Our rehabilitation clinic fits people who have lost the right arm above the elbow and can't bear a socket or harness. We need a powered prosthetic arm anchored in the bone, which our own limb workshop will build and service: 20 a year.

1. The bone takes an anchor with an 18 mm thread, at most 45 mm long. The elbow hinge lies within 120 mm of the anchor's outer end, the fingertips within 440 mm of the hinge. The forearm is at most 90 mm wide.
2. Mass: at most 2.1 kg, anchor included.
3. The arm holds 2 kg in the hand, held out level in any direction.
4. The elbow moves from straight to at least 130 degrees and holds at any angle within 1 s of a command. A flat battery must not drop the load, and the wearer can still free the elbow. Wearers have full shoulder strength, but shouldn't have to carry the forearm's weight.
5. The other hand sets the upper-arm rotation, 70 degrees each way, and the wrist, right round in at least eight positions. Turning alone must never free the hand.
6. The grip opens 90 mm, closes at 250 mm/s, squeezes with 90 N and holds without power.
7. Twist above 15 N m must not reach the bone. In a fall, something replaceable gives before the anchor does.
8. Six implanted leads, with the implant as reference, end at the anchor. No electric cable may show.
9. One charge of a 7.4 V pack lasts 15 hours with 600 grips. One hand changes the pack.
10. The wearer puts the arm on with the other hand. It must not fall before it is secured.
11. It uses our 70 mm upper-arm connection, the 50 mm wrist ring and the 6.35 mm four-band wrist plug.
12. It is worn daily in sweat and rain. Whatever wears in the elbow can be renewed without replacing the forearm.

**Design reasoning**

**What 2 kg does to a bone**

The load sits in the palm, 353 mm from the hinge. With the forearm level, 2 kg × 9.81 × 0.353 m gives 6.9 N m at the elbow. The forearm and hand add an estimated 2.2, so the elbow must hold 9.1 N m. With the forearm turned sideways, the same 9.1 N m twists the upper arm. With the whole arm straight and level, the anchor sees 2 kg × 9.81 × 0.457 m = 9.0 N m, plus about 3.5 from the arm's own weight: 12.5 N m.

**An elbow that holds but doesn't lift**

A lifting motor is the obvious choice. To raise 9.1 N m at 90 degrees a second it must deliver 14 W, so it draws near 30 W, or 4 A from a small 7.4 V pack. That spoils both the mass and the 15 hours. The wearers have strong shoulders and can swing the forearm up, so I motorise only the lock and let a spring carry the forearm.

The lock must hold at any angle. A ratchet of 5 degree steps would move the fingertips 35 mm a step. A friction brake on a 30 mm drum at a friction of 0.1 needs 9.1 / (0.015 × 0.1) = 6 kN of pressure. A wrap spring needs almost none. Nearly 11 turns of 3 × 1.2 mm flat wire multiply their own 0.09 N m of grip by e^(0.1 × 67.7), about 870 times, to nearly 80 N m. Near 70 the wire has stretched so far that its tang meets the release pin, and the lock slips. A lighter spring holds the other way, where load and balance press with about 11.5 N m when the arm is raised overhead. Its room on the drum takes 8.4 turns of 3 × 0.8 mm wire, which would hold only 12 N m. Of 3 × 0.7 mm wire it takes 9.4 turns, and their 0.053 N m of grip × e^(0.1 × 59.3) makes about 20 N m. Both grip without current. A 6 mm gearmotor turns an eccentric half a turn in 0.25 s and lifts both tangs; it gives 0.03 N m where 0.02 is needed. A hand cord lifts the same tangs when the battery is flat.

The drum sits on an 11.8 mm hexagon axle that ties it to two steel straps bonded in the forearm. The lateral sleeve on that axle carries a vane that lands on a polyurethane bumper at each end, 0 and 145 degrees.

For the balance, a cord runs from a pin on the elbow frame, over a pulley, to a compression spring in the forearm. Its lever is 0.5 mm with the arm straight and 11 mm with the forearm level, so it follows the weight roughly. The spring has 4.8 N/mm. Level, it is squeezed by 42 to 48 mm, depending on a handwheel, which gives 2.2 to 2.5 N m.

**Three things that give, in order**

The turntable above the elbow is a friction joint: a disc spring presses the frame on an acetal ring with about 1.5 kN, for an estimated 10 N m. That is only a tenth more than 2 kg held sideways asks, so four friction screws at the rim are tightened until the turntable holds 11.5 N m when wet. It then turns more stiffly by hand: with the elbow bent it takes about 50 N at the wrist. Should it hold more than the detent when dry, the detent gives first, even when the wearer only means to turn the arm by hand. Above it the clamp turns in a detent plate, where four 7 mm balls sit in 90 degree seats. Their springs press with about 130 N each. At 17 mm radius the slopes alone give 9 N m, and friction brings the slip to about 13. Shims set it. The abutment's ground 12 mm shank, pressed in the fixture, is estimated to hold 26 N m of twist.

In bending, the fuse is the abutment's 11 mm post with its 6.1 mm bore. Its section modulus is 118 mm³, so 12.5 N m makes 106 MPa. Grade 2 titanium yields near 275 MPa, so the post starts to bend at 32 N m and is fully plastic near 51. The fixture's neck, 16.5 over 12 mm, has 318 mm³ and lasts to 87 N m. With its screw out, the post is drawn off and the fixture stays in the bone.

Because the clamp can slip round, wires through it would be wrung off. The leads end instead in five concentric gold rings and a centre dot, and spring pins find them at any angle. The gaps are 0.35 mm and the pin tips 0.3 mm, so no tip bridges two contacts. A seventh contact meets the implant.

Two jaws hold the abutment's 13 mm square head. One is sprung, and its rib drops into a neck in the head. The arm, which weighs about 18 N, then hangs until the M6 screw is tightened; pulling it off takes an estimated 50 N.

**One motor, two speeds**

90 N and 250 mm/s together would ask for 22 W. They are never needed together, so I buy a 4 W motor with an automatic two-speed gearbox, 45:1 and 280:1, and a backstop that holds the grip. Two spur stages add 61/19 × 70/17 = 13.2. The fingertips lie 90 mm from their pivot and the thumb's tip 72 mm from its own, and a crossed link turns the two against each other. So 1.4 N m × 13.2 × 0.9 = 16.6 N m gives 16.6 / 0.162 = 102 N between them, and 105 degrees a second gives up to 297 mm/s.

At full grip the sector's teeth carry 16.6 / 0.028 = 590 N, and the more loaded layshaft bearing an estimated 560 N of its 840. The bronze link pulls about 600 N, and 750 near the closed end, where its lever on the thumb is shorter: 85 MPa across its eyes. If one 6 mm aluminium finger took all 100 N, it would see about 95 MPa. A cone clutch slips at about 5.9 N m, above the 4.5 that the motor sends through it, so a hand forced open doesn't strip the gears.

**Twenty arms a year**

That volume pays for no injection moulds. Shells, battery parts and finger pads are sintered in nylon, so they can follow the limb's form. Most metal parts are turned, milled or laser-cut. Strength decides the alloys: 7075 for frame, hub and hand plates, 6061 for housings, hardened stainless for drum and races, 42CrMo4 for axle, straps and lock springs. The glove does need a mould, because only a closed silicone skin seals the hand. I still have to ask whether the limb workshop can sinter and laser-weld.

Three round boards stand in the drum above the elbow. Five wires pass the turntable's 12 mm hollow stud, four loop round the hinge with slack, and four reach the wrist plug, which lets the wrist turn endlessly.

The elbow is built first, with its springs hung in the frame before the sleeves go in. Straps, wrist ring and the bench-built balance go in the forearm, then the axle joins the two. Boards, clamp, hand and pack follow. For service, both cheeks are pulled off, one end screw comes off and the axle slides out. A 2 mm pin through the pull rod parks the balance spring for this, and while the cord is changed.

**Against the list**

1. Met: the anchor has an 18 mm thread and is 40 mm long, its outer end 104 mm from the hinge; hinge to fingertips is about 400 mm, width 80 mm.
2. Met on estimate: the budget is 1.65 kg, and summing the pieces with the anchor gives about 1.85 kg. To be weighed.
3. To be tested. The post carries 106 MPa of 275 under a single load; its fatigue life, with the notch at its 2 mm fillet, has to be worked out. The turntable is set to 11.5 N m for 9.1. With the arm raised overhead, load and balance together press the lighter lock spring with about 11.5 N m of its 20; it would slip if the friction fell from 0.1 to below 0.091. An oiled drum can fall that low, so the spring must be ground tighter, and the motor's torque checked for that. The wrist detents hold about 1.3 N m, so 2 kg more than 65 mm off the wrist's axis turns them; in the palm it lies 22 mm off.
4. Met for travel, 145 degrees, and for time, 0.25 s. Once shut, the lock holds without current, and the cord frees it. Missed in one case: if the battery dies while the lock is open, it stays open. The balance fits only while the upper arm hangs. With the whole arm held out level it gives 0.1 N m for 2.2, so the wearer carries the forearm while the lock is open: missed there. The clinic must say whether the closed lock is enough.
5. Met for travel, 80 degrees each way, and for the wrist, 12 positions. To be tested: when dry, the turntable must still turn by hand before the detent slips at about 13 N m. Above 1.13 times its wet friction, the ring needs another material. A sprung catch, wider than the release gates, keeps the hand on until a button is pressed.
6. Opening met, about 100 mm; speed met, about 280 mm/s in a straight line between the tips. The 102 N rests on gear efficiency: to be tested. The backstop holds the grip.
7. Twist: about 13 N m, to be tested on each arm, because friction makes a third of it. Bending: met, post before fixture. The price is that about 60 N at the hand of a straight arm starts to bend the post. That stays open until the clinic answers whether wearers can keep below it. Against straightening, the elbow lock slips only near 70 N m and doesn't protect it.
8. Leads met. No cable runs outside the arm, but the forearm's can be seen through the shell's opening near the elbow: missed, strictly.
9. To be tested. 600 grips of 1.4 s at 1 A at most take 0.23 Ah of 0.8, which leaves 38 mA for the boards over 15 hours; their draw isn't known yet. The pack lifts when one finger pushes its latch.
10. Met on estimate; snap-on and pull-off forces to be tested.
11. Met: the connection is 70 mm, the wrist ring 50 mm, and the plug 6.35 mm with four bands.
12. Service met for axle, drum, sleeves, bushes and lock springs; missed for the straps, whose hexagon holes can wear and which are bonded in the forearm. O-rings, a bung, coated boards and the glove keep wet off most of the electronics, but the forearm is open at the elbow, and the hollow stud and battery contacts need seals: to be tested in rain. Axle, lateral sleeve, straps, lock springs and balance spring are bare or blackened steel, which rusts in sweat: they need a coating or a stainless grade.

**Next**

None of this is in the model that follows yet. All five hold up its release.

1. A capacitor on the lock board shuts the open lock when the supply fails. Its size has to be worked out.
2. The straps are screwed in the forearm, not bonded; whether the nylon bears that has to be worked out.
3. A nylon channel hides the forearm's wires near the elbow. Its form has to be worked out: it must clear the upper-arm drum at full flexion and leave the wires' loop round the hinge free to move.
4. The lighter lock spring is ground tighter. By how much has to be worked out, with the torque that the lock motor then needs.
5. The hollow stud and the battery contacts get seals, and the steel parts that rust get a coating or a stainless grade. Both have to be chosen.

design.py (build123d, millimetres) builds the pieces and their assembly, and ends with product, the parts list, where each made piece names the folder of its shop programs. Its other words: bodies: what moves as one, the first standing still; joins: how the copies of a body hold; joints: a tree, each at 0 in the pose drawn; after: joints that move first; stops: copies that meet at the end of a range; loops: pins that close a linkage; couples: gears, screws, belts and cables; followers: pushed along until they touch; plucks: bent aside at the tip; springs: their two ends; cables: drawn only; order: each copy with the way it comes from, and how far; show: about six seconds of the product at work; stands: false if it is held, hung or bolted down; mounted: what a wall, door or bench holds; pushed: stays until it is moved on; slings: cloth or cord fast to two bodies; bends: pressed aside as the other moves; in_place: wound, tied or threaded where it sits; limbs: a latch, tab or flap that bends as part of its piece; carries: the load of its use; yearly: how many are made in a year; spec: the ratings, loads, sizes and flows of such a product; turn: leaves its place by turning; aside: pushed off its place meanwhile; drives: what moves each axis; tools: tool points with their payload; harnesses: wires and cables with their ends, holds and runs, cut to length. Part 1 of 5:

FILE: design.py
"""Bone-anchored myoelectric right arm: clamp, controller drum, locking elbow with spring balance, quick-release wrist and powered hand."""
import math
from collections import namedtuple
from functools import cache

from build123d import *


Bore = namedtuple("Bore", "at along d depth kind blind sink", defaults=("drill", False, 0))  # kind: drill, ream, tap or flat (flat floor)
UP, DOWN = (0, 0, 1), (0, 0, -1)


def polar(radius, degrees, centre=(0, 0)):
    return centre[0] + radius * math.cos(math.radians(degrees)), centre[1] + radius * math.sin(math.radians(degrees))


def axial(points, z, along, *sizes, **more):
    """Holes along Z that start at height z."""
    return [Bore((*p, z), along, *sizes, **more) for p in points]


def radial(radius, angles, z, *sizes, **more):
    """Holes toward the Z axis that start at a radius."""
    return [Bore((*polar(radius, a), z), (*polar(-1, a), 0), *sizes, **more) for a in angles]


def circle_of(count, radius, first=0):
    return [polar(radius, first + k * 360 / count) for k in range(count)]


def side(y, at=(0, 0), turn=0.0, flip=False):
    """The place of a piece drawn in side view: its Z points to -Y, or to +Y if flipped."""
    return Pos(at[0], y, at[1]) * Rot(90, 0, 0) * Rot(0, 0, turn) * Rot(180 * flip, 0, 0)


# ---- Fits and threads
RUN, PRESS, EDGE = 0.05, 0.03, 0.3  # play off a shaft, interference on a pin, lead-in chamfer
BUSH_PRESS, BUSH_RUN, END_PLAY = 0.05, 0.09, 0.2  # interference from 8 mm up; play in a bush, which closes as it is pressed in; play along an axle
PITCH = {2: 0.4, 2.5: 0.45, 3: 0.5, 4: 0.7, 5: 0.8, 6: 1, 10: 1.5}
FINE = 1  # pitch of the turned threads
SEAL_CORD, SEAL_SQUEEZE, SEAL_GROOVE = 1.5, 0.2, 2  # O-rings: cord, share by which it is squeezed, width of its groove

# ---- Skeleton and pose
ELBOW_HEIGHT, ROLL = 66.3, 30
FLEXION, FLEXION_MAX, TURNTABLE_TRAVEL = 40, 145, 80
PRONATION = 55
GRIP_CLOSE, GRIP_OPEN = 26, 20  # from pads squeezed together to 100 mm apart
FOREARM_LENGTH, WRIST_DROP, WRIST_D = 228, 12, 54
RING_Z, HOUSING_Z, BAND_Z, DRUM_TOP, CLAMP_Z, CLAMP_TOP = 19, 31, 48, 59, 63, 83  # stations up the post, from the hinge
CLAMP_TURN = -15

FOREARM = Pos(0, 0, ELBOW_HEIGHT) * Rot(ROLL, 0, 0)  # origin in the hinge; -X to the wrist, Y lateral, Z to the front
UPPER = FOREARM * Rot(0, 90 - FLEXION, 0)  # Z up the post, X to the back
CLAMP = UPPER * Pos(0, 0, CLAMP_Z) * Rot(0, 0, CLAMP_TURN)
HAND = FOREARM * Pos(-FOREARM_LENGTH, 0, -WRIST_DROP) * Rot(-PRONATION, 0, 0)  # Y to the little finger, Z to the back of the hand
WRIST = HAND * Rot(0, 90, 0)  # Z from the wrist seam into the forearm

# ---- Bone anchor
# With 2 kg held out the post carries 106 MPa. It is the fuse in bending: it gives from 32 N m, long before the fixture at 87 N m, and is changed without touching the bone.
POST_D, POST_FILLET, POST_BLEND = 11, 2, 6
HEAD_D, HEAD_SQUARE, HEAD_LEAD, NECK_D, NECK_Z = 16, 13, 2.5, 13.8, (8.1, 9.1)
ABUTMENT_Z, FIXTURE_Z = 68, 104
FIXTURE_D, FIXTURE_LENGTH, FIXTURE_COLLAR, FIXTURE_NECK, FIXTURE_TAPPED = 18, 40, 16.5, 9, (18.5, 27.5)
# The ground shank is drawn into the fixture by a solid steel bolt, with 4 to 8 kN, before the hollow screw goes in. Its 44 MPa hold 26 N m of twist when wet,
# where the detent lets go at 13, and stay shut under 23 N m of bending, where 2 kg ask 12.5. The hexagon clocks the head.
SHANK_D, SHANK_PRESS, SHANK_PILOT, SHANK_FLATS, SHANK_LENGTH = 12, 0.025, 13.5, 10, 18
ANCHOR_THREAD, ANCHOR_LENGTH, ANCHOR_THREADED, ANCHOR_HEAD, ANCHOR_HEAD_D, ANCHOR_FLATS = 6, 61.5, 11, 4, 12, 11
ANCHOR_BORE, ANCHOR_CORD, ANCHOR_GROOVE = 3.2, 1, 1.4  # the O-ring under the screw's head shuts the way to the marrow
FEEDTHROUGH_D, FEEDTHROUGH_LENGTH, PILOT_D, PILOT_LENGTH = 9, 2, 10, 2  # the pilot stands out of the screw's head and centres the contact tower within 0.03
RING_PITCH, RING_GAP, CONTACT_TIP = 0.85, 0.35, 0.3  # a tip is narrower than a gap, so it can't bridge two rings
CONTACT_RINGS = [k * RING_PITCH for k in range(6)]  # each lead has a ring of its own radius, so its pin finds it at any angle
LEAD_SOCKET_D, LEAD_SOCKET_Z, LEAD_SOCKET_LENGTH, LEAD_PLUG_BACK = 5, 28.5, 10, 7
FIXTURE_HOLES = radial(FIXTURE_D / 2, (0, 180), 27, 3, 3, blind=True) + radial(FIXTURE_D / 2, (90, 270), 34, 3, 3, blind=True)  # bone grows in and stops twist

# ---- Clamp with overload detent
CLAMP_D, CLAMP_HEIGHT = 48, CLAMP_TOP - CLAMP_Z
HUB_D, HUB_THICK, HUB_BORE, TOWER_D = 44, 4, 12.5, 12
MOUTH_SEAL_Z, TOWER_SEAL_Z = 17.5, -2.5
TOWER_FLANGE, TOWER_PEG, TOWER_PEGS, TOWER_FLOAT = (19, 2.7), 2, circle_of(2, 7.5, 90), 0.5  # the tower floats on the top board, captive under the hub
TOWER_LANDS, TOWER_LAND_D = [*circle_of(6, 4), (0, 0)], 2.4  # the board's gold pads for its lower pins
JOURNAL_D, NUT_THREAD, NUT_D, NUT_THICK = 20, 18, 28, 3.5  # shared by the clamp's hub and the turntable's stud
JAW_BACK, JAW_FRONT, JAW_WIDTH, JAW_HEIGHT, JAW_STROKE, JAW_OVERRUN = 15, 3, 22, 11, 1.5, 0.3
JAW_FUNNEL, JAW_RIB_D, JAW_RIB = 15.6, 14, 2
JAW_HOLES = [Bore((JAW_BACK, way * 6.2, JAW_HEIGHT / 2), (-1, 0, 0), 4.2, 6, "flat", True) for way in (-1, 1)]
PLATE_D, PLATE_THICK, WASHER_THICK = 46, 3.5, 1
SHIM_TOP, SHIM_THICK = -WASHER_THICK - PLATE_THICK - RUN, 1.2
HUB_SHOULDER, HUB_END = SHIM_TOP + 0.3, SHIM_TOP - SHIM_THICK - NUT_THICK - EDGE  # the journal ends short, so the nut sets the end play
DETENT_BALL, DETENT_SEAT, DETENTS = 7, 5.3, [polar(17, a) for a in (75, 105, 255, 285)]  # greased balls in seats of 90 degrees
DETENT_SHIM = (7, 3.2, 0.5)  # ISO 7089, M3; the slip torque is set by these, 1 N m for 0.3 mm
DETENT_Z = DETENT_BALL / math.sqrt(2) - DETENT_SEAT / 2 - WASHER_THICK
DETENT_TOP, DETENT_LIFT = DETENT_Z + 2.8, 1.3  # the ball nests in its spring's end coil
DETENT_BORES = axial(DETENTS, HUB_THICK, UP, DETENT_BALL + 0.2, 15, "flat", True)
HUB_SCREWS = axial([polar(18, a) for a in (49, 131, 229, 311)], 0, UP, 3.4, HUB_THICK, sink=7)
HUB_HOLES = HUB_SCREWS + axial(DETENTS, 0, UP, DETENT_BALL + 0.1, HUB_THICK)
CLAMP_HOLES = DETENT_BORES + axial([b.at[:2] for b in HUB_SCREWS], HUB_THICK, UP, 3, 7.5, "tap", True)
CLAMP_SCREW_Z, CLAMP_FLANGE, CLAMP_INSERT = 10, (15.5, 2), (10, 6, 6)  # the insert's outer thread
CLAMP_SIDE_HOLES = radial(CLAMP_D / 2, [0], CLAMP_SCREW_Z, CLAMP_FLANGE[0] + 0.5, 1.5, "flat", True) + radial(CLAMP_D / 2 - 1.5, [0], CLAMP_SCREW_Z, CLAMP_INSERT[0], CLAMP_INSERT[2], "tap")
PLATE_SCREWS = circle_of(4, 19.5, 45)
PLATE_HOLES = axial(PLATE_SCREWS, 0, UP, 3, PLATE_THICK, "tap") + axial(DETENTS, PLATE_THICK, DOWN, 3, PLATE_THICK, sink=DETENT_SEAT)
NUT_HOLES = axial(circle_of(2, 11.5), NUT_THICK, DOWN, 2.5, NUT_THICK)  # for a pin spanner

# ---- Controller drum and turntable
CONNECTION_D, RING_D, HOUSING_D, BAND_D = 70, 76, 73, 75
RING_HEIGHT, HOUSING_HEIGHT, BAND_HEIGHT = HOUSING_Z - RING_Z, BAND_Z - HOUSING_Z, DRUM_TOP - BAND_Z
SEAM_GROOVE = (HOUSING_D - 0.8, 1.2)  # between housing and ring: diameter, width
LID_THICK, DRUM_BORE, SPIGOT = 2.5, 63, 6
BAND_SCREW_Z, BAND_SCREW_ANGLES = 5, range(30, 360, 90)
BAND_SCREWS = radial(BAND_D / 2, BAND_SCREW_ANGLES, BAND_SCREW_Z, 3.2, 2.7, sink=6.8)
LID_SCREWS = axial(PLATE_SCREWS, BAND_HEIGHT - LID_THICK, UP, 3.4, LID_THICK)
HOUSING_HOLES = radial(CONNECTION_D / 2, [a + CLAMP_TURN for a in BAND_SCREW_ANGLES], HOUSING_HEIGHT + BAND_SCREW_Z, 3, 3.7, "tap")
DISC_D, DISC_Z, DISC_TOP, STUD_TOP, STUD_BORE = 59, 23, 29, 39, 12  # the elbow frame's turntable
FLOOR_Z, FLOOR_THICK, FLOOR_BORE = DISC_TOP + WASHER_THICK, 3, 22
FLOOR_TOP = FLOOR_Z + FLOOR_THICK
STOP_RADIUS, STOP_PIN_D, PAD_Z, PAD_LENGTH = 21.2, 4, 27, 3
STOP_PIN_LENGTH, STOP_GROOVE, STOP_REACH = 8, 2, 1.5  # the pin reaches into a blind groove, whose roof carries the disc spring
TURNTABLE_SPRING = (35.5, 18.3, 1.25, 1.6)  # DIN 2093 B 35.5: outside, bore, thickness, fitted height; 1.5 kN give 10 N m, where 2 kg held sideways ask 9.1; the friction screws are set to make it 11.5 when wet
BOARD_D, BOARD_THICK, BOARD_POSTS, BOARD_EYE = 60, 1, circle_of(3, 26, 60), 14
FOOT_LENGTH, BOARD_GAP, STACK_AT = 6.5, 4, (0, -22)
BOARD_Z = [FLOOR_TOP + FOOT_LENGTH + k * (BOARD_GAP + BOARD_THICK) for k in range(3)]
SERVICE_TONGUE, SERVICE_WINDOW, BUNG_RIM, BUNG_SQUEEZE, BUNG_BEAD = (5.5, 33), (14, 6), 1.5, 0.15, 0.6  # the clinic's radio module plugs in on the lateral side; the tongue: half width, reach
SERVICE = side(HOUSING_D / 2, (0, BOARD_Z[0] + BOARD_THICK + 1.5 - HOUSING_Z), flip=True)
RING_HOLES = axial(BOARD_POSTS, FLOOR_TOP - RING_Z, DOWN, 2.5, FLOOR_THICK, "tap")
PAD_HOLES = radial(RING_D / 2, range(2, 360, 90), PAD_Z - RING_Z, 4, 6.6, "tap", True)

# ---- Elbow, in the upper arm's frame; pairs are x, z
BALL_R, BALL_WALL, BALL_TOP, BALL_NECK, BALL_EYE, BALL_SEAM, SKIRT_Y = 33, 2, 18.5, 34.3, 16.5, 0.2, 28
BALL_GROOVE, BALL_GROOVE_Y = 1.6, -7
BOSS_FRONT, BOSS_WIDTH, BOSS_SCREW_Z, BOSS_GRIP, CORD_HOLE = 36, 14, 11.5, 4.4, (-10, 14)  # the hole: y, z
LEG_IN, LEG_OUT, LEG_FRONT, LEG_BACK, LEG_END = 13.5, 19, -16, 19, -16
LEG_THICK = LEG_OUT - LEG_IN
AXLE_FLATS, SLEEVE_D, BUSH_D, BUSH_FLANGE = 11.8, 16, 18, 1
AXLE_BAR, AXLE_FIT = 12, 0.01  # the hexagon bar is ground to a greased push fit, with 0.3 degrees of play from drum to straps; with one screw off it slides out
AXLE_TURN, CORD_GAP, CORD_FLOOR = 136, (28, 31), -0.6  # a notch in the axle lets the balance cord reach the hinge line, and lies square to it with the arm straight: its direction in the forearm, limits in y and floor
AXLE_FILLET = 0.5  # at the root of that notch
STRAP_IN, STRAP_THICK, STRAP_EYE = 32, 3, 13.5
STRAP_OUT, HUB_HALF = STRAP_IN + STRAP_THICK, LEG_IN - BUSH_FLANGE - END_PLAY
STRAP_ROOT, STRAP_END, STRAP_TOP, STRAP_BOTTOM = -35, -69, -5.5, -22  # the tongue that is bonded in the forearm
AXLE_HALF, AXLE_LEAD = STRAP_OUT - END_PLAY, (11.4, 14.4, 0.8)  # it ends short, so its screws clamp the straps; the lead-in's two diameters and length
AXLE_HOLES = [Bore((0, 0, way * AXLE_HALF), (0, 0, -way), 3, 4.6, "tap", True) for way in (1, -1)]
LOCK_DRUM_D, DRUM_PILOT = 30, 2
DRUM_POCKETS = axial(circle_of(6, 10.5, 30), 2 * HUB_HALF, DOWN, 4, 2 * HUB_HALF)  # lighten it behind the hexagon's flats
SLEEVE_IN = HUB_HALF - DRUM_PILOT
# A vane on the lateral sleeve lands flat on a polyurethane bumper of 95 Shore A at each end of the travel. With the arm straight 9.1 N m press its bumper with 8 MPa;
# it takes up 5 J before the post sees 32 N m.
VANE_THICK, VANE_Y, VANE_D, VANE_BLEND = 8, (LEG_OUT + 0.3, CORD_GAP[0] - 0.5), (45, 28), 3.2
BUMPER_X, BUMPER_BEVEL, BUMPER_LENGTH, FLEXION_BUMPER = (8.7, 22), (9, 7.2), 14, (5.5, 3)  # the last: width, thickness
BUMPER_OUTLINE = [(BUMPER_X[0], VANE_Y[0]), (BUMPER_X[1], VANE_Y[0]), (BUMPER_X[1], VANE_Y[1] - BUMPER_BEVEL[1]), (BUMPER_X[1] - BUMPER_BEVEL[0], VANE_Y[1]), (BUMPER_X[0], VANE_Y[1])]
LEDGE_X, LEDGE_Z = BUMPER_X[0] - 2, VANE_THICK / 2 + BUMPER_LENGTH
# Two wrap springs of flat wire, wound on edge and ground tighter than the drum, hold it one way each. Their tangs cross, and one pin between them lifts both.
# Locked, each tang stands 3.8 degrees off the pin; at 70 N m the wire has stretched by that much, and the lock slips.
LOCK_WIRE, LOCK_GAP, LOCK_GRIP, LOCK_HEAD, ANCHOR_Z = 3, 0.01, 0.09, (5, 1.2), 26
LOCK_RADIUS = (LOCK_DRUM_D - LOCK_GRIP + LOCK_WIRE) / 2
LOCK_ANGLE, TANG_SPREAD, TANG_LENGTH, TANG_EYE = 152, 52.5, 25, 13
Wrap = namedtuple("Wrap", "thick degrees y")  # the wire's thickness, the angle from anchor to tang, and the anchor's distance from the middle
LOCK_WRAP = Wrap(1.2, 10.5 * 360 + LOCK_ANGLE - TANG_SPREAD, 9.2)
FLEXION_WRAP = Wrap(0.7, 10 * 360 - LOCK_ANGLE - TANG_SPREAD, 11.9)  # 0.8 mm wire would have room for a turn less, and hold 12 N m instead of 20
ANCHORS, KEYHOLE, KEYHOLE_SLOT, KEYHOLE_SEAT = [(-LOCK_RADIUS, LOCK_WRAP.y), (LOCK_RADIUS, -FLEXION_WRAP.y)], 5.5, 1.7, 7.6  # x, y
ANCHOR_SCREWS = [(x + 1.2, y - math.copysign(4.1, y)) for x, y in ANCHORS]  # their heads keep the springs' heads down
ECCENTRIC_THROW, ECCENTRIC_EYE, ECCENTRIC_WIDTH, ECCENTRIC_GAP = 2.8, 1.9, 2, 0.8  # lifts each tang 6 degrees, with 0.02 N m at most
LOCK_TRAVEL, LOCK_PIN_D, LOCK_PIN_LENGTH = 180, 1.5, 6  # open, the stronger tang keeps the eccentric on its stop without current
LOCK_MOTOR_D, LOCK_MOTOR_LENGTH, LOCK_SHAFT_D, LOCK_SHAFT_FLATS = 6, 19, 2, 1.5
LOCK_MOTOR = polar(24.4, LOCK_ANGLE)
ECCENTRIC_HOLES = axial([(0, 0)], 0, UP, LOCK_SHAFT_FLATS, ECCENTRIC_WIDTH) + axial([(ECCENTRIC_THROW, 0)], 0, UP, LOCK_PIN_D, ECCENTRIC_WIDTH)
HOLDER_X, HOLDER_Y, HOLDER_Z, HOLDER_LIP, LOCK_MOTOR_Y = (-30, -17.4), (-2.7, 5), (-1.5, DISC_Z), 0.5, 0.2
HOLDER_SCREWS, HOLDER_CLIP, CLIP_PEG = [(-24.7, 1.3), (-20, 1.3)], (-26.3, 1.5), 4
HOLDER_SEAT = [Bore((LOCK_MOTOR[0], HOLDER_Y[1], LOCK_MOTOR[1]), (0, -1, 0), LOCK_MOTOR_D + 0.1, HOLDER_Y[1] - LOCK_MOTOR_Y, "flat", True),
               *(Bore((x, HOLDER_Y[1], z), (0, -1, 0), d, HOLDER_Y[1] - HOLDER_Y[0]) for (x, z), d in ((LOCK_MOTOR, LOCK_SHAFT_D + 1), (HOLDER_CLIP, CLIP_PEG)))]
HOLDER_HOLES = axial(HOLDER_SCREWS, DISC_Z, DOWN, 2, 5.2, "tap", True) + [Bore((HOLDER_X[0], 0, BOSS_SCREW_Z), (1, 0, 0), 3, 4.4, "tap", True)]
CORD_PIN, CORD_PIN_D = polar(11.6, 138.5), 3  # the cord's arm is 0.5 mm with the arm straight and 11 mm with the forearm level
CRANK_BACK, CRANK_BASE, CRANK_LOBE_R, CRANK_LOBE_X, CRANK_HEIGHT, CRANK_SCREWS = 3.2, 3, 16, -5.6, 8.5, [(-1.2, 13.2), (-11, 18)]
CRANK_HOLES = axial(CRANK_SCREWS, -CRANK_BASE, UP, 3.4, CRANK_BASE, sink=6.8) + axial([CORD_PIN], -CRANK_HEIGHT, UP, CORD_PIN_D, CRANK_HEIGHT, "ream")
LOCK_BOARD_Z, LOCK_BOARD_SCREWS, COVER_SCREWS, COVER_GRIP = (-12, 18), [(-16, -4), (16, -4)], [(-16, 15.2), (16, 15.2)], 3  # screws: y, z
BALL_SCREWS, BALL_SCREW_GRIP, FRAME_CLIP = [(8, -16), (8, 16)], 7, (12.5, 1)
DECK_CLIPS = [(12.5, 0), (8, 10.2), (-12.5, -4.5)]  # under the turntable
FRAME_SIDE_HOLES = [Bore((0, LEG_OUT, 0), (0, -1, 0), BUSH_D, 2 * LEG_OUT, "ream"), *(Bore((x, LEG_OUT, z), (0, -1, 0), 3, LEG_THICK, "tap") for x, z in CRANK_SCREWS)]
FRAME_TOP_HOLES = [*axial(HOLDER_SCREWS, DISC_TOP, DOWN, 4.2, 2.5, "flat", True), *axial(HOLDER_SCREWS, DISC_TOP - 2.5, DOWN, 2.2, 3.5),
                   *axial([(STOP_RADIUS, 0)], DISC_TOP, DOWN, STOP_PIN_D - 0.02, DISC_TOP - DISC_Z, "ream"), *axial(DECK_CLIPS, DISC_TOP, DOWN, CLIP_PEG, DISC_TOP - DISC_Z)]
ANCHOR_HOLES = axial(ANCHOR_SCREWS, ANCHOR_Z, DOWN, 3, ANCHOR_Z - DISC_Z, "tap")
FRAME_JIG_HOLES = [*axial(BALL_SCREWS, LEG_END, UP, 3, 6, "tap", True), *(Bore((LEG_BACK, y, z), (-1, 0, 0), 2, 5, "tap", True) for y, z in LOCK_BOARD_SCREWS + COVER_SCREWS),
                   Bore((FRAME_CLIP[0], -LEG_OUT, FRAME_CLIP[1]), (0, 1, 0), CLIP_PEG, LEG_THICK)]
CLIP_EYE, CLIP_HEIGHT = 2.4, 2.2

# ---- Forearm: rows of x, half width, back, front, fullness of the section
FOREARM_WALL = 2.5
FOREARM_ROWS = [(-228, 27, -39, 15, 2), (-212, 27.5, -39.5, 16.5, 2), (-196, 28.5, -40.5, 18, 2.05), (-180, 30, -42, 19.5, 2.1), (-164, 32, -44, 20.5, 2.15),
                (-148, 34, -46, 21, 2.2), (-132, 36, -47.5, 21.5, 2.25), (-116, 37.5, -48.5, 22, 2.3), (-100, 38.5, -48.5, 22.5, 2.4), (-84, 39.5, -48, 24, 2.5),
                (-68, 40, -47, 26.5, 2.6), (-52, 40, -45.5, 29, 2.7), (-36, 40, -43.5, 31, 2.75), (-20, 39.5, -41, 32, 2.7), (-4, 39, -37, 32, 2.5), (12, 36, -31, 30, 2.2)]
SCOOP = [(-116, 29), (-100, 22.5), (-90, 18), (-80, 15), (-64, 13), (-48, 11.5), (-30, 9), (-14, 8)]  # side view of the dish and the rim
OPENING_FRONT, OPENING_CENTRE, OPENING_HALF = -80, -38, 36
CHEEK_R, CHEEK_FRONT, CHEEK_BOTTOM, CHEEK_OUT = 16, -14, -15, 40
LIP = [(1, CHEEK_BOTTOM), (-6, -30), (-16, -48)]
CHEEK_PEGS, PEG_D, GROMMET, GROMMET_SEAT = circle_of(2, 9.8, AXLE_TURN - 90), 2.3, (4.5, 2, 2.8), 4.2  # the cheeks pull off; their grommets (outside, bore, length) are squeezed 24%
WIRE_HOOKS = [(-84, -29, -16), (-140, -25, -14)]

# ---- Balance, along a line that leaves the pulley
PULLEY, PULLEY_R, PULLEY_WIDTH, PIN_D, CORD_Y, CORD_D = (-26.5, -16), 7.5, 4, 4, 29.5, 1.5  # the tread is 9 cords across
BALANCE = Pos(PULLEY[0], CORD_Y, PULLEY[1] - PULLEY_R) * Rot(0, 0, 10) * Rot(0, -89, 0)  # in the forearm's frame; Z along the spring
STRAP_HOLES = axial([PULLEY], STRAP_THICK, DOWN, PIN_D, STRAP_THICK, "ream") + axial(CHEEK_PEGS, STRAP_THICK, DOWN, GROMMET_SEAT, STRAP_THICK)
GUIDE_Z, GUIDE_SPIGOT, GUIDE_THREAD, GUIDE_THREADED, GUIDE_LENGTH, GUIDE_BORE = 50, 8, 10, 30, 71, 6
GUIDE_SEAT, STOP_WALL = 4.5, 1.5  # the depth of the spigot, and the carrier's wall behind it
GUIDE_SLEEVE = (12.3, 9, 40)  # outside, bore, length
WHEEL_Z, WHEEL_D, WHEEL_WIDTH, WHEEL_LENGTH, WHEEL_FLUTES, WHEEL_TURNS = GUIDE_Z + 3, 40, 7, 20, 20, 6
WHEEL_WINDOW = (60, 120, 180)  # the shell is open over the handwheel: the angles of one edge, the middle and the other edge


def cord_run(flexion):
    """The cord pin in the forearm's frame, the angle at which the cord leaves the pulley for it, and the cord's length from under the pulley."""
    eye = tuple(Vector(CORD_PIN).rotate(Axis.Z, flexion - 90))[:2]
    span = math.dist(eye, PULLEY)
    angle = math.atan2(eye[1] - PULLEY[1], eye[0] - PULLEY[0]) + math.asin(PULLEY_R / span)
    return eye, math.degrees(angle), math.sqrt(span**2 - PULLEY_R**2) + PULLEY_R * angle


def paid_out(flexion):
    """The cord that the crank has given up since the arm was straight."""
    return round(cord_run(0)[2] - cord_run(flexion)[2], 1)


CORD_RATE = round(paid_out(FLEXION_MAX) / FLEXION_MAX, 2)  # mm of cord for a degree of flexion, on average
PLUNGER_Z = GUIDE_Z + GUIDE_LENGTH + 7 + CORD_RATE * FLEXION  # 4 mm of stroke are spare with the arm straight
PLUNGER_STEM, SPRING_SPIGOT = 44, 12.5
PLUNGER_RANGE = [-CORD_RATE * FLEXION, paid_out(FLEXION_MAX) - paid_out(FLEXION) + 1]  # 1 mm past full flexion the pull rod's head lands on the carrier, so the spring is captive without its cord
ROD_D, ROD_THREAD, ROD_THREADED, ROD_RELIEF, ROD_HEAD_D, ROD_HEAD, ROD_BUFFER = 4.5, 4, 8, 1.6, 7.4, 7, 3
STOP_Z = GUIDE_Z - GUIDE_SEAT - STOP_WALL
ROD_Z = STOP_Z - PLUNGER_RANGE[1] - ROD_BUFFER
ROD_LENGTH = PLUNGER_Z - PLUNGER_STEM - ROD_Z
NIPPLE_D, NIPPLE_Z, PARKING_D = 3.5, -2.7, 2.1
PARKING_Z = STOP_Z - ROD_Z + paid_out(FLEXION) - 2  # with the arm straight a 2 mm pin goes through the rod before the carrier; bending then slackens the cord by 19 mm
ROD_HOLES = radial(ROD_HEAD_D / 2, [0], NIPPLE_Z, NIPPLE_D, ROD_HEAD_D) + radial(ROD_D / 2, [0], PARKING_Z, PARKING_D, ROD_D)
PLUNGER_HOLES = [Bore((0, 0, -PLUNGER_STEM), UP, ROD_THREAD, ROD_THREADED + 1.5, "tap", True)]
CARRIER_X, CARRIER_Y, CARRIER_FLOOR, CARRIER_SCREWS = (-79.5, -48), (4, 27.5), -38, [(-66, 10), (-54, 10)]
CARRIER_SHOULDER = (22, -26)  # y, z of the corner of the block in the shell that takes the spring's thrust off the screws
CLEAT, CLEAT_Y = [(-72.5, -12), (-72.5, 3), (-69.5, 3), (-69.5, -2), (-67.3, -2), (-67.3, 2.5), (-64.3, 2.5), (-61.5, -7.5), (-54, -12)], 20  # parks the release cord

# ---- Battery
SUPPLY_VOLTS = 7.4
BEZEL_X, BEZEL_HALF, BEZEL_PROUD = (-196, -108), 19, 1.1
PACK_X, PACK_HALF, PACK_FLOOR, PACK_SEAM, PACK_WALL = (-190, -120), 16, 0.5, 11, 1.3
TUB_WALL, TUB_END, PRINT_GAP = 1.4, -110, 0.25
LATCH_HALF, LATCH_BUTTON = 12, 4
LATCH_PIVOT, LATCH_SWING, LATCH_PIN = (PACK_X[1] + PRINT_GAP + LATCH_BUTTON / 2, 3), 7, (2, 10)  # the latch is a lever: its top moves 2.4 mm, its nose 1.7
LATCH_TOP, LATCH_WING, LATCH_SET_BACK, LATCH_NOSE, LATCH_NOSE_HALF, LATCH_NOSE_Z = 15, 2, 1.5, 1.4, 8, 17
LATCH_SEAT = Pos(PACK_X[1] + PRINT_GAP + LATCH_SET_BACK, 0, 12) * Rot(0, 90, 0)
TOE_Z, TOE_HALF, TOE_LENGTH, PACK_TILT, PACK_PLAY = 16.5, 6, 1.6, 18, 0.4  # the pack goes in toe first and swings down on the latch
EJECT_DEPTH = 8  # a spring lifts the pack past the nose as soon as the latch is back
EJECT_SEAT = Pos(PACK_X[0] + 22, 0, PACK_FLOOR - EJECT_DEPTH)
CONTACT_X, CONTACT_SIZE, CELLS = -185, (5, 12), (50, 27, 12)
CELLS_X = PACK_X[1] - 3.6 - CELLS[0] / 2

# ---- Wrist
WRIST_RING_D = 50
CAGE_D, CAGE_LENGTH, STEM_D, STEM_LENGTH, RACE_BORE, RACE_LENGTH = 44, 20, 26, 16.5, 19, 15
WRIST_BALL, WRIST_BALL_R, WRIST_BALLS, INDEX_ROW, INDEX_TEETH = 4, 14.2, range(0, 360, 90), 11, 12
NOTCH_D, NOTCH_FLOOR, NOTCHES = WRIST_BALL + 0.4, INDEX_ROW - 2.5, circle_of(INDEX_TEETH, WRIST_BALL_R + 0.2)
# Three fixed pins run in the race's groove. They are unevenly spaced, so they meet their gates at one angle only, midway between two detents.
BAYONET_PIN, BAYONET_R, BAYONET_ROW, BAYONET_ANGLES, WRIST_RELEASE = (3, 10), 11.7, 4.9, (15, 105, 255), 135
GATE_WIDTH, GATE_FLOOR, GATES = 3.4, BAYONET_ROW + 1.3, [[polar(r, a - WRIST_RELEASE) for r in (12.6, 16)] for a in BAYONET_ANGLES]
BAYONET_HOLES = radial(CAGE_D / 2, BAYONET_ANGLES, BAYONET_ROW, BAYONET_PIN[0] - 0.02, (CAGE_D - STEM_D) / 2 + 0.5, "ream")
CAGE_BORES = radial(CAGE_D / 2, WRIST_BALLS, INDEX_ROW, 4.1, 8.6, "flat", True) + radial(CAGE_D / 2 - 8.6, WRIST_BALLS, INDEX_ROW, 3.7, 1)  # a lip keeps each ball in
CAGE_SCREWS = [polar(17.5, a) for a in (56, 124, 236, 304)]
CAGE_HOLES = axial(CAGE_SCREWS, 0, UP, 6, 8, "flat", True) + axial(CAGE_SCREWS, 8, UP, 3.4, CAGE_LENGTH - 8)
WRIST_RING_HOLES = axial(CAGE_SCREWS, CAGE_LENGTH + 4, DOWN, 3, 4, "tap")
# A sprung catch also stands in the groove. Its tooth is wider than a gate, so the hand comes off only while the button on the far side is pressed.
CATCH = Pos(0, 0, BAYONET_ROW) * Rot(0, 0, 180)
CATCH_PIVOT, CATCH_PIN, CATCH_THICK, CATCH_SLOT, CATCH_SWING = (16.2, 0), (2, 8), 3, 3.2, 15
CATCH_EYE = axial([CATCH_PIVOT], 0, UP, CATCH_PIN[0] + RUN, CATCH_THICK)
TOOTH_ANGLE, TOOTH_R, TOOTH_WIDTH = 30, 11.9, 4.4
CATCH_POCKETS = [((13.6, CAGE_D), (-12.6, 11)), ((8.6, CAGE_D), (1, 11))]  # limits in x and y
CATCH_SEAT, CATCH_TAIL = Pos(12.4, -7.4) * Rot(0, 90, 0), 17.4  # the spring's floor, and the face that it pushes
CATCH_HOLES = [Bore((-CATCH_PIVOT[0], 0, 0), UP, CATCH_PIN[0], INDEX_ROW - 1.5),
               Bore((-CATCH_POCKETS[0][0][0], -CATCH_SEAT.position.Y, BAYONET_ROW), (1, 0, 0), CATCH_SLOT - 0.1, CATCH_POCKETS[0][0][0] - CATCH_SEAT.position.X, "flat", True)]
BUTTON_ANGLE, BUTTON_D, BUTTON_FLANGE, BUTTON_STROKE, BUTTON_LENGTH = -25, 4.6, 5.8, 1.6, 6.8
BUTTON = CATCH * Rot(0, 0, BUTTON_ANGLE) * Pos(CAGE_D / 2 - 0.1, 0) * Rot(0, 90, 0)
BUTTON_HOLE = radial(WRIST_RING_D / 2, [180 + BUTTON_ANGLE], BAYONET_ROW, BUTTON_FLANGE + 0.2, 4)
PLUG_D, PLUG_SEAT, PLUG_BACK, SOCKET_D, SOCKET_BACK = 6.35, 10, 25, 14, -4  # four-band coaxial plug
CUFF_SEAT_D, CUFF_LENGTH, LUG_D, LUG_LENGTH, LUG_THICK = 49, 10, 40, 11, 7
STEM_POCKETS = [bore for d, places in ((11, [(-14.5, -2), (14.5, -2)]), (8, [(-9, 15.4), (0, 16.5), (9, 15.4)])) for bore in axial(places, -CUFF_LENGTH, UP, d, 7, "flat", True)]  # lighten it

# ---- Hand mechanism, in the hand's frame; pairs are x, z
CHASSIS_Y, CHASSIS_THICK, CHASSIS_FLOOR = (-15, 11), 4, -15  # inner faces of the two plates
CHASSIS_OUT = (CHASSIS_Y[0] - CHASSIS_THICK, CHASSIS_Y[1] + CHASSIS_THICK)
SLOW_MODULE, SECTOR_TEETH, LAYSHAFT_TEETH, SLOW_ANGLE = 0.8, 70, 17, -40
FAST_MODULE, WHEEL_TEETH, PINION_TEETH, FAST_ANGLE = 0.5, 61, 19, 25  # case-hardened: 380 MPa at the root and 1350 on the flank at full grip
BACKLASH, SECTOR_SPAN, SECTOR_WIDTH, GEAR_WIDTH = 0.04, (-6, 5), 9, 5  # span: first and last tooth
KNUCKLE, THUMB_PIVOT, CRANK, PIVOT_D, TENON_D = (-80, 18), (-64, -17), 12, 6, 5
LAYSHAFT = polar(SLOW_MODULE * (SECTOR_TEETH + LAYSHAFT_TEETH) / 2, SLOW_ANGLE, KNUCKLE)
MOTOR = polar(FAST_MODULE * (WHEEL_TEETH + PINION_TEETH) / 2, FAST_ANGLE, LAYSHAFT)
CRANK_ANGLE, TIE_RADIUS, TIE_ANGLE = -17, 13, 178
TIE_THREAD, TIE_LENGTH, SPACER_D, SPACER_GAP = 5, 35, 10, 0.6  # the tie screw, of class 10.9, clamps both fingers and their spacer to the sector, and so drives the index finger
GRIP_STOP_D, GRIP_STOP_RADIUS, GRIP_STOP_ANGLE = 6, 17, -100  # stands in a notch of the sector, and stalls the motor both ways with 1 kN
GRIP_STOP = polar(GRIP_STOP_RADIUS, GRIP_STOP_ANGLE, KNUCKLE)
LINK_PINS = polar(CRANK, CRANK_ANGLE, KNUCKLE), polar(CRANK, CRANK_ANGLE + 180, THUMB_PIVOT)  # a crossed link: the thumb turns against the fingers
LINK_LENGTH, LINK_THICK, LINK_Y = math.dist(*LINK_PINS), 2, -6.25
LINK_ANGLE = math.degrees(math.atan2(LINK_PINS[1][1] - LINK_PINS[0][1], LINK_PINS[1][0] - LINK_PINS[0][0]))
DIGIT_THICK, INDEX_Y, MIDDLE_Y, THUMB_Y = 6, -21, 0, -8.5  # their faces toward the little finger
FINGER_SPINE = [(0, 0, 7.5), (-26, 2.2, 4.5), (-47, 1.2, 3.5), (-66, -7.5, 3), (-79, -15.5, 3)]  # from the pivot: x, z, half depth
THUMB_SPINE = [(0, 0, 7), (-28, -16.5, 4.5), (-41, -29, 3), (-51, -39, 3)]
FINGER_PAD_X, THUMB_PAD_LENGTH, PAD_GAP, THUMB_PAD_GAP = -104.5, 30, 0.15, 0.5  # the pads fill the glove's digits from here to their tips
PALM_WALL, PALM_SEAM_Y, PALM_SCREWS, PALM_GRIP = 1.2, THUMB_Y - DIGIT_THICK / 2, [(-24.5, -8.5), (-52, 15.3)], 4  # a shell in two halves covers the drive and the board
PALM_END, PALM_TOP, HEEL_X, HEEL_WALL = -85, -3, -70, 2.2  # where a handle bears, the shell closes the palm with a thicker wall, and ribs stand on both chassis plates
PALM_EDGE = [(PALM_END, 45), (PALM_END, PALM_TOP), (-100, PALM_TOP), (-100, -12), (-70, -45)]  # side view of its open end
THUMB_SLOT = [(-100, -9), (-66, -9), (-62, -45), (-100, -45)]
KNUCKLE_ROOM, KNUCKLE_COVER = (-98, (11, 25.5)), -93  # in the inner hand: the knuckles' limits in x and z, and where its foam ends over the fingers
TIE_ROOM_Y = INDEX_Y - DIGIT_THICK - 3  # in the inner hand: the end of the trough for spacer and tie screw
LITTLE_Y = 27  # from here on the palm is soft, because the little finger folds into it
FINGER_HOLES = axial([(0, 0)], 0, UP, PIVOT_D, DIGIT_THICK, "ream") + axial([polar(CRANK, CRANK_ANGLE)], 0, UP, PIN_D, DIGIT_THICK, "ream") + axial([polar(TIE_RADIUS, TIE_ANGLE)], 0, UP, TIE_THREAD + 0.1, DIGIT_THICK)
THUMB_HOLES = axial([(0, 0)], 0, UP, 8, DIGIT_THICK, "ream") + axial([polar(CRANK, CRANK_ANGLE + 180)], 0, UP, PIN_D, DIGIT_THICK, "ream")
LINK_HOLES = axial([(0, 0), (LINK_LENGTH, 0)], 0, UP, 5, LINK_THICK, "ream")
SECTOR_HOLES = [Bore((0, 0, SECTOR_WIDTH), DOWN, PIVOT_D, SECTOR_WIDTH, "ream"), Bore((*polar(CRANK, CRANK_ANGLE - SLOW_ANGLE), SECTOR_WIDTH), DOWN, PIN_D, SECTOR_WIDTH, "ream"),
                Bore((*polar(TIE_RADIUS, TIE_ANGLE - SLOW_ANGLE), SECTOR_WIDTH), DOWN, TIE_THREAD, SECTOR_WIDTH, "tap"), Bore((19, -1, SECTOR_WIDTH), DOWN, 9, SECTOR_WIDTH)]  # the last lightens it
SECTOR_HUB, SECTOR_SCREW_ANGLE = 7.5, 125
SECTOR_SCREW = radial(SECTOR_HUB, [SECTOR_SCREW_ANGLE], SECTOR_WIDTH / 2, 3, 5.2, "tap")
GEARBOX_D, GEARBOX_LENGTH, GEARBOX_PILOT, GEARBOX_NOSE, MOTOR_D, MOTOR_LENGTH, MOTOR_SHAFT, MOTOR_FLATS = 22, 22, 10, 1.5, 17, 24, 4, 3
BEARING = (6, 17, 6, 19, 1.2)  # F606ZZ: bore, outside, width, flange and its width; rated 840 N static, carries 560
PINION_BEARING = (6, 10, 3, 11.2, 0.6)  # MF106ZZ; rated 215 N static, carries 135
BEARING_SEAT = BEARING[0] + 0.005  # k5
CLUTCH_CONE, CLUTCH_TAPER, CLUTCH_BOSS, CLUTCH_PLATE, CLUTCH_FLATS, CLUTCH_THREAD = (22, 4.6), 12, 0.6, (25, 1.5), 4, 4  # cone and plate: diameter, thickness
CLUTCH_SPRING = (18, 6.2, 0.8, 1)  # outside, bore, thickness, fitted height; its 950 N pass 5.9 N m greased, where the motor gives 4.5; the nut is set to that, and kept by thread locker
CLUTCH_WASHER, CLUTCH_NUT = (9, 4.3, 0.8), (7, 2)  # ISO 7089 and ISO 4035, M4
CLUTCH_Y = CHASSIS_OUT[0] - BEARING[4]
GEAR_Y = CLUTCH_Y - CLUTCH_BOSS
CLUTCH_END = GEAR_Y - GEAR_WIDTH - CLUTCH_PLATE[1]
CLUTCH_TOP, FLATS_START, FLATS_END, LAYSHAFT_END = CLUTCH_END - CLUTCH_SPRING[3], -CLUTCH_Y - 0.2, 0.6 - CLUTCH_END, 4.2 - CLUTCH_END
LAYSHAFT_START = -CHASSIS_OUT[1] - BEARING[4]
LAYSHAFT_SEATS = [(LAYSHAFT_START, LAYSHAFT_START + BEARING[2] + END_PLAY), (-CLUTCH_Y - BEARING[2], FLATS_START)]
# The pinion has a bearing on each side, so the gearbox's shaft passes torque only. Heights are from the motor plate's outer face.
PINION_FACES = (CHASSIS_OUT[0] - GEAR_Y - 0.2, CHASSIS_OUT[0] - GEAR_Y + GEAR_WIDTH + 0.2)
BRIDGE_Z, BRIDGE_THICK, BRIDGE_FOOT, BRIDGE_SPIGOT, BRIDGE_ANGLE, MOTOR_SCREW_R = PINION_FACES[1] + END_PLAY, 2, 5.8, (4, 1.5), FAST_ANGLE + 105, 8.5
BRIDGE_TOP, BRIDGE_FEET = BRIDGE_Z + BRIDGE_THICK, circle_of(2, MOTOR_SCREW_R)
PINION_SEATS = [(BEARING_SEAT, PINION_BEARING[4] - PINION_BEARING[2] + END_PLAY, PINION_BEARING[4]), (PINION_BEARING[0] - 0.03, PINION_FACES[1], BRIDGE_TOP)]  # diameter, from, to
BRIDGE_HOLES = [*axial(BRIDGE_FEET, -BRIDGE_SPIGOT[1], UP, 2.2, BRIDGE_TOP + BRIDGE_SPIGOT[1]), *axial([(0, 0)], BRIDGE_Z, UP, PINION_BEARING[0], BRIDGE_THICK, "ream"),
                *axial(BRIDGE_FEET, BRIDGE_TOP, DOWN, 4.1, BRIDGE_THICK, "flat", True)]
CHASSIS_SCREWS, MOTOR_SCREWS = [(-16, -8), (-16, 8)], [polar(MOTOR_SCREW_R, a, MOTOR) for a in (FAST_ANGLE, BRIDGE_ANGLE, BRIDGE_ANGLE + 180)]
HAND_BOARD_X, HAND_BOARD_Y, HAND_BOARD_SCREW_X = (-53, -25), (-19.5, 23), -36
HAND_BOARD_SCREWS = [(HAND_BOARD_SCREW_X, y + way * CHASSIS_THICK / 2) for y, way in zip(CHASSIS_Y, (-1, 1))]
CHASSIS_HOLES = [*axial(CHASSIS_SCREWS, 0, UP, 4.1, CHASSIS_THICK), *axial(PALM_SCREWS, 0, UP, 2, CHASSIS_THICK, "tap"), *axial([(-70, 5)], 0, UP, 11, CHASSIS_THICK),
                 *(Bore((*p, 0), UP, d, CHASSIS_THICK, "ream") for p, d in ((KNUCKLE, 8), (THUMB_PIVOT, TENON_D), (GRIP_STOP, TENON_D), (LAYSHAFT, BEARING[1] - 0.01))),
                 Bore((HAND_BOARD_SCREW_X, CHASSIS_FLOOR, CHASSIS_THICK / 2), (0, 1, 0), 2, 5, "tap", True)]
MOTOR_HOLES = [*axial([MOTOR], 0, UP, PINION_BEARING[1] - 0.01, CHASSIS_THICK, "ream"), *axial(MOTOR_SCREWS[:1], 0, UP, 2.2, CHASSIS_THICK),
               *axial(MOTOR_SCREWS[1:], 0, UP, BRIDGE_SPIGOT[0], CHASSIS_THICK, "ream")]
GEARBOX_HOLES = axial([(x - MOTOR[0], z - MOTOR[1]) for x, z in MOTOR_SCREWS], 0, DOWN, 2, 6, "tap", True)
LUG_HOLES = [Bore((-z, y, x), (0, way, 0), 4, LUG_THICK, "tap") for x, z in CHASSIS_SCREWS for y, way in zip(CHASSIS_Y, (1, -1))]
FINGER_AXLE_Y, WIRE_D, WIRE_BEND, WIRE_Y, WIRE_ANGLE = (-27, 22), 2, 4, 17, 13
FINGER_WIRE = [*((x, WIRE_Y, z) for x, z in (polar(-53, WIRE_ANGLE, KNUCKLE), polar(10, WIRE_ANGLE, KNUCKLE))), (-70, 34, 8), (-130, 35, -6.5)]
WIRE_ENDS = [Plane(end, z_dir=Vector(corner) - Vector(end)).location for end, corner in (FINGER_WIRE[:2], FINGER_WIRE[:-3:-1])]
WIRE_SLITS = [(WIRE_Y, (11.3, 17.9)), (34.4, (-1.4, 5.4))]  # in the inner hand: y, and limits in z
WIRE_DEPTH = FINGER_AXLE_Y[1] - WIRE_Y
WIRE_HOLES = [*radial(PIVOT_D / 2, [0], WIRE_DEPTH, WIRE_D + 0.1, PIVOT_D), Bore((0, 0, 0), UP, 3, WIRE_DEPTH - 0.2, "tap", True)]

# ---- Coil springs: wire, outside, active coils, free length, fitted length
DETENT_SPRING = (1.4, 7, 6, 18, HUB_THICK + DETENT_BORES[0].depth - DETENT_SHIM[2] - DETENT_TOP)  # 134 N on each ball: slips at 13 N m, after the turntable
JAW_SPRING = (0.6, 4, 6, 9.5, JAW_HOLES[0].depth + JAW_STROKE)  # the arm snaps on with 40 N and hangs until it is pulled with 50
EJECT_SPRING = (0.5, 5, 8, 15, EJECT_DEPTH)  # 6 N: six times what lifts the pack
BALANCE_SPRING = (2.4, 17.6, 20, 123, PLUNGER_Z - WHEEL_Z - WHEEL_WIDTH)  # 0.1 N m with the arm straight; with the forearm level 2.2 to 2.5 N m by the handwheel, for its weight of 2.2
WRIST_SPRING = (0.7, 4, 3.5, 6.8, CAGE_D / 2 - 0.1 - WRIST_BALL_R - WRIST_BALL / 2)
CATCH_SPRING = (0.35, 3, 5, 6.5, CATCH_TAIL - CATCH_SEAT.position.X)  # 2.5 N at rest, 6 N on the button
LATCH_SPRING = (0.5, 4, 6, 9, TUB_END - TUB_WALL - LATCH_SEAT.position.X)

# ---- Glove, in the hand's frame. Hoops run from the index knuckle over the back, round the little finger's side and across the palm.
GLOVE_WALL, CUFF_STRETCH = 2, 1.2
CUFF_BAND, CUFF_CLASP = (-9, -5.5), -5  # a band lies between the cuff's beads: its limits, and the angle of its clasp from the palm
PALM_HOOPS = [
    [(-30, -22, 20), (-30, -9, 27), (-30, 5, 28), (-30, 18, 23), (-30, 32, 16), (-29, 37.5, 7), (-27, 36, -3), (-24, 30, -13), (-24, 20, -22), (-24, 6, -27), (-25, -7, -27), (-25, -21.5, -20), (-27, -31, -8), (-29, -32.5, 8)],
    [(-56, -27, 26), (-56, -12, 32), (-56, 6, 31), (-56, 23, 26), (-54, 35, 18), (-50, 41, 6), (-44, 39, -4), (-38, 33, -14), (-38, 22, -22), (-39, 8, -28), (-42, -7, -30), (-43, -24.5, -25), (-48, -35, -11), (-53, -36, 9)],
    [(-81, -31, 32), (-81, -13, 35), (-81, 7, 32), (-80, 26, 24), (-77, 40, 13), (-72, 44, 2), (-62, 43, -6), (-52, 35, -15), (-52, 24, -22), (-54, 9, -29), (-62, -5, -33), (-63, -22, -32), (-72, -33, -16), (-80, -37, 12)]]
PALM_FRONT = [  # rows: above the fingers, below them, above the thumb, below it
    [(-101, -31, 28), (-102, -13, 28), (-101, 7, 25), (-99, 26, 16), (-95, 41, 7)],
    [(-101, -33, 12), (-106, -13, 10), (-105, 7, 5), (-103, 26, -3), (-96, 41, -6)],
    [(-92, -23, -22), (-92, -2, -21), (-86, 11, -13), (-83, 26, -11), (-80, 40, -11)],
    [(-78, -20, -37), (-78, -3, -34), (-70, 11, -26), (-65, 25, -20), (-64, 36, -15)]]
DIGITS = {  # for a cell of the palm's front: y, then rows of x, z, half depth, half width
    (0, 0): (-24, [(-114, 20.5, 10, 9.5), (-129, 20, 9.5, 9.5), (-146, 12, 9, 9), (-159, 3.5, 8, 8.5), (-166, -2, 4.5, 5)]),
    (0, 1): (-3, [(-115, 18.5, 10.5, 9.5), (-130, 17, 10, 9.5), (-147, 9, 9.5, 9), (-160, 1.5, 8, 8.5), (-168, -3.5, 4.5, 5)]),
    (0, 2): (17, [(-114, 10, 9.5, 8.5), (-129, 6.5, 9, 8.5), (-143, -1, 8.5, 8), (-154, -8, 7.5, 7.5), (-161, -13, 4, 4.5)]),
    (0, 3): (35, [(-110, -1.5, 8, 7.5), (-121, -4.5, 8, 7.5), (-131, -9, 7.5, 7.5), (-139, -13, 7, 7), (-145, -16.5, 4, 4)]),
    (2, 0): (-13, [(-93, -34, 10, 11), (-101, -42, 10, 10.5), (-108, -49, 10.5, 11), (-115, -56.5, 10, 10.5), (-120, -63, 6, 6.5)])}
PLEATS = [(-91, 8, -80, 13), (-89, 3, -73, 8), (-87, -1, -68, 2), (-86, -6, -66, -3), (-84, -10, -67, -8), (-82, -14, -70, -13)]  # x, z of both ends of each fold in the thumb's web

# ---- Free-form skins
def hoop(x, half, back, front, fullness):
    """A closed section across X, from an ellipse (2) toward a square."""
    def bulge(v):
        return math.copysign(abs(v) ** (2 / fullness), v)
    turns = [math.radians(a) for a in range(0, 360, 15)]
    points = [(x, half * bulge(round(math.sin(t), 9)), (front + back) / 2 - (front - back) / 2 * bulge(round(math.cos(t), 9))) for t in turns]
    return Wire([Edge.make_spline(points, periodic=True, parameters=list(range(len(turns) + 1)))])


@cache
def forearm_body(inset=0.0):
    """The forearm's outer form, smaller all round by inset."""
    rows = [(x, half - inset, back + inset, front - inset, n) for x, half, back, front, n in FOREARM_ROWS]
    return Solid.make_loft([hoop(*row) for row in [(rows[0][0] - 16, *rows[0][1:]), *rows]])


def patch_nets(points, quads):
    """For each quad of a cage the 4 x 4 net of its smooth patch, and for each cage point its place and normal on the skin."""
    round_point, on_edge, inner = {}, {}, {}
    for quad in quads:
        for k, v in enumerate(quad):
            round_point.setdefault(v, []).append(quad)
            on_edge[v, quad[k - 3]] = quad
    for quad in quads:
        for k, v in enumerate(quad):
            n = len(round_point[v])
            inner[quad, v] = (points[v] * n + (points[quad[k - 1]] + points[quad[k - 3]]) * 2 + points[quad[k - 2]]) / (n + 5)
    place = [sum((inner[q, v] for q in round_point[v]), Vector()) / len(round_point[v]) for v in range(len(points))]

    def edge(v, w):
        return (inner[on_edge[v, w], v] + inner[on_edge[w, v], v]) / 2

    normal, nets = [Vector() for _ in points], []
    for quad in quads:
        a, b, c, d = quad
        nets.append([[place[a], edge(a, d), edge(d, a), place[d]], [edge(a, b), inner[quad, a], inner[quad, d], edge(d, c)],
                     [edge(b, a), inner[quad, b], inner[quad, c], edge(c, d)], [place[b], edge(b, c), edge(c, b), place[c]]])
        for k, v in enumerate(quad):
            normal[v] += (edge(v, quad[k - 3]) - place[v]).cross(edge(v, quad[k - 1]) - place[v]).normalized()
    return nets, place, [n.normalized() for n in normal]


def skin(marks, quads, inset=0.0):
    """A smooth solid through the marks of a closed cage of quads, smaller all round by inset."""
    def through(targets):
        cage = list(targets)
        for _ in range(8):
            cage = [p + t - on for p, t, on in zip(cage, targets, patch_nets(cage, quads)[1])]
        return patch_nets(cage, quads)

    nets, _, normals = through(marks)
    if inset:
        nets = through([p - n * inset for p, n in zip(marks, normals)])[0]
    return Solid(Shell([Face.make_bezier_surface(net) for net in nets])).fix()


@cache
def hand_body(inset=0.0):
    """The hand's outer form: wrist, palm, four fingers and thumb as one skin."""
    marks, quads = [], []

    def mark(points):
        marks.extend(Vector(p) for p in points)
        return list(range(len(marks) - len(points), len(marks)))

    def bridge(near, far):
        quads.extend((near[k - 1], near[k], far[k], far[k - 1]) for k in range(len(near)))
        return far

    count = len(PALM_HOOPS[0])
    hoops = [[(x, *polar(WRIST_D / 2 - 0.3, 132 - k * 360 / count)) for k in range(count)] for x in (14, 1, -12)] + PALM_HOOPS
    ring, (pole,) = mark(hoops[0]), mark([(24, 0, 0)])
    quads.extend((pole, ring[k], ring[k - 1], ring[k - 2]) for k in range(0, count, 2))
    for points in hoops[1:]:
        ring = bridge(ring, mark(points))
    grid = [mark(row) for row in PALM_FRONT]
    bridge(ring, [*grid[0], grid[1][4], grid[2][4], *grid[3][::-1], grid[2][0], grid[1][0]])
    for i in range(3):
        for j in range(4):
            ring = [grid[i][j], grid[i][j + 1], grid[i + 1][j + 1], grid[i + 1][j]]
            y, rows = DIGITS.get((i, j), (0, []))
            for k, (x, z, thick, wide) in enumerate(rows):
                before, after = rows[max(k - 1, 0)], rows[min(k + 1, len(rows) - 1)]
                up = Vector(after[1] - before[1], 0, before[0] - after[0]).normalized()
                ring = bridge(ring, mark([Vector(x, y + wide * c, z) + up * thick * s for c, s in (polar(1, a) for a in (135, 45, -45, -135))]))
            quads.append(tuple(ring))
    return skin(marks, quads, inset)


# ---- Sketches and features that many pieces share
def steps(z, *lands):
    """Corners (diameter, z) of a stepped face that starts at z; each land is a diameter and the z where it ends."""
    corners = []
    for d, end in lands:
        corners += [(d, z), (d, end)]
        z = end
    return corners


def half_section(outside, inside=None, edge=EDGE, sharp=()):
    """Half section of a turned piece from its outer and inner corners, both with z rising. Square outer corners are chamfered, but not at the heights in sharp."""
    inside = inside or [(0, outside[0][1]), (0, outside[-1][1])]
    corners = [Vector(d / 2, z) for d, z in outside + inside[::-1]]
    points = []
    for before, corner, after in zip(corners[-1:] + corners, corners, corners[1:] + corners[:1]):
        a, b = corner - before, after - corner
        if corner.X and abs(a.dot(b)) < 1e-9 and a.cross(b).Z > 0 and min(a.length, b.length) > 2.4 * edge > 0 and corner.Y not in sharp:
            points += [corner - a.normalized() * edge, corner + b.normalized() * edge]
        else:
            points.append(corner)
    with BuildSketch(Plane.XZ) as section:
        Polygon(*points, align=None)
    return section.sketch


def seat(bore, lift=0.0):
    """The mouth of a hole, with Z pointing out of it."""
    return Plane(Vector(bore.at) - Vector(bore.along) * lift, z_dir=-Vector(bore.along)).location


def drill(bores):
    """Cuts holes in the piece being built. A blind thread has its tap drill three pitches deeper."""
    for bore in bores:
        wall = [(bore.sink / 2 + 0.5, 0.5), (bore.d / 2, (bore.d - bore.sink) / 2)] if bore.sink else [(bore.d / 2, 0.01)]
        wall.append((bore.d / 2, -bore.depth))
        if bore.blind and bore.kind == "tap":
            core = (bore.d - PITCH[bore.d]) / 2
            wall += [(core, -bore.depth), (core, -bore.depth - 3 * PITCH[bore.d])]
        point = wall[-1][0] * 0.6 if bore.blind and bore.kind != "flat" else 0
        outline = Wire.make_polygon([(r, 0, z) for r, z in [(0, wall[0][1]), *wall, (0, wall[-1][1] - point)]])
        add(Solid.revolve(Face(outline), 360, Axis.Z).moved(seat(bore)), mode=Mode.SUBTRACT)


def block(x, y, z, mode=Mode.ADD):
    """A box between limits; a single number stands for the same each way."""
    spans = [v if isinstance(v, tuple) else (-v, v) for v in (x, y, z)]
    with Locations(tuple(sum(s) / 2 for s in spans)):
        Box(*(abs(b - a) for a, b in spans), mode=mode)


def rod(d, z0, z1, at=Location(), mode=Mode.ADD):
    """A cylinder along the Z of a place."""
    with Locations(at * Pos(0, 0, (z0 + z1) / 2)):
        Cylinder(d / 2, abs(z1 - z0), mode=mode)


def lever(*eyes):
    """Outline round a chain of circles (x, y, radius) and their tangents."""
    with BuildSketch() as outline:
        for (*a, ra), (*b, rb) in zip(eyes, eyes[1:]):
            way, spread = math.degrees(math.atan2(b[1] - a[1], b[0] - a[0])), math.degrees(math.acos((ra - rb) / math.dist(a, b)))
            with BuildLine():
                ThreePointArc(polar(ra, way + spread, a), polar(-ra, way, a), polar(ra, way - spread, a))
                Line(polar(ra, way - spread, a), polar(rb, way - spread, b))
                ThreePointArc(polar(rb, way - spread, b), polar(rb, way, b), polar(rb, way + spread, b))
                Line(polar(rb, way + spread, b), polar(ra, way + spread, a))
            make_face()
    return outline.sketch


def gear_outline(module, teeth, span=None):
    """Involute teeth of 20 degrees, the first on +X; with span (first, last) only that sector."""
    pitch = module * teeth / 2
    base, root, tip = pitch * math.cos(math.radians(20)), pitch - 1.25 * module, pitch + module

    def half_tooth(r):
        roll, at_pitch = math.acos(min(base / r, 1)), math.radians(20)
        return math.degrees((math.pi * module / 2 - BACKLASH) / (2 * pitch) + math.tan(at_pitch) - at_pitch - math.tan(roll) + roll)

    low = max(base, root)
    flank = [low, (low + tip) / 2, tip]
    numbers, step = range(span[0], span[1] + 1) if span else range(teeth), 360 / teeth
    with BuildSketch() as outline:
        with BuildLine():
            for middle in (k * step for k in numbers):
                ThreePointArc(*(polar(tip, middle + way * half_tooth(tip)) for way in (-1, 0, 1)))
                for way in (-1, 1):
                    ThreePointArc(*(polar(r, middle + way * half_tooth(r)) for r in flank))
                    if low > root:
                        Line(*(polar(r, middle + way * half_tooth(low)) for r in (root, low)))
                if not span or middle < span[1] * step:
                    Line(polar(root, middle + half_tooth(low)), polar(root, middle + step - half_tooth(low)))
            if span:
                Polyline(polar(root, span[1] * step + half_tooth(low)), (0, 0), polar(root, span[0] * step - half_tooth(low)))
        make_face()
    return outline.sketch


def hexagon(flats, turn=0.0):
    with BuildSketch() as outline:
        RegularPolygon(flats / 2, 6, major_radius=False, rotation=turn)
    return outline.sketch


def plan(x, half, radius, z):
    """A rounded rectangle between the limits x, at height z."""
    with BuildSketch(Plane.XY.offset(z)) as outline, Locations((sum(x) / 2, 0)):
        RectangleRounded(x[1] - x[0], 2 * half, radius)
    return outline.sketch
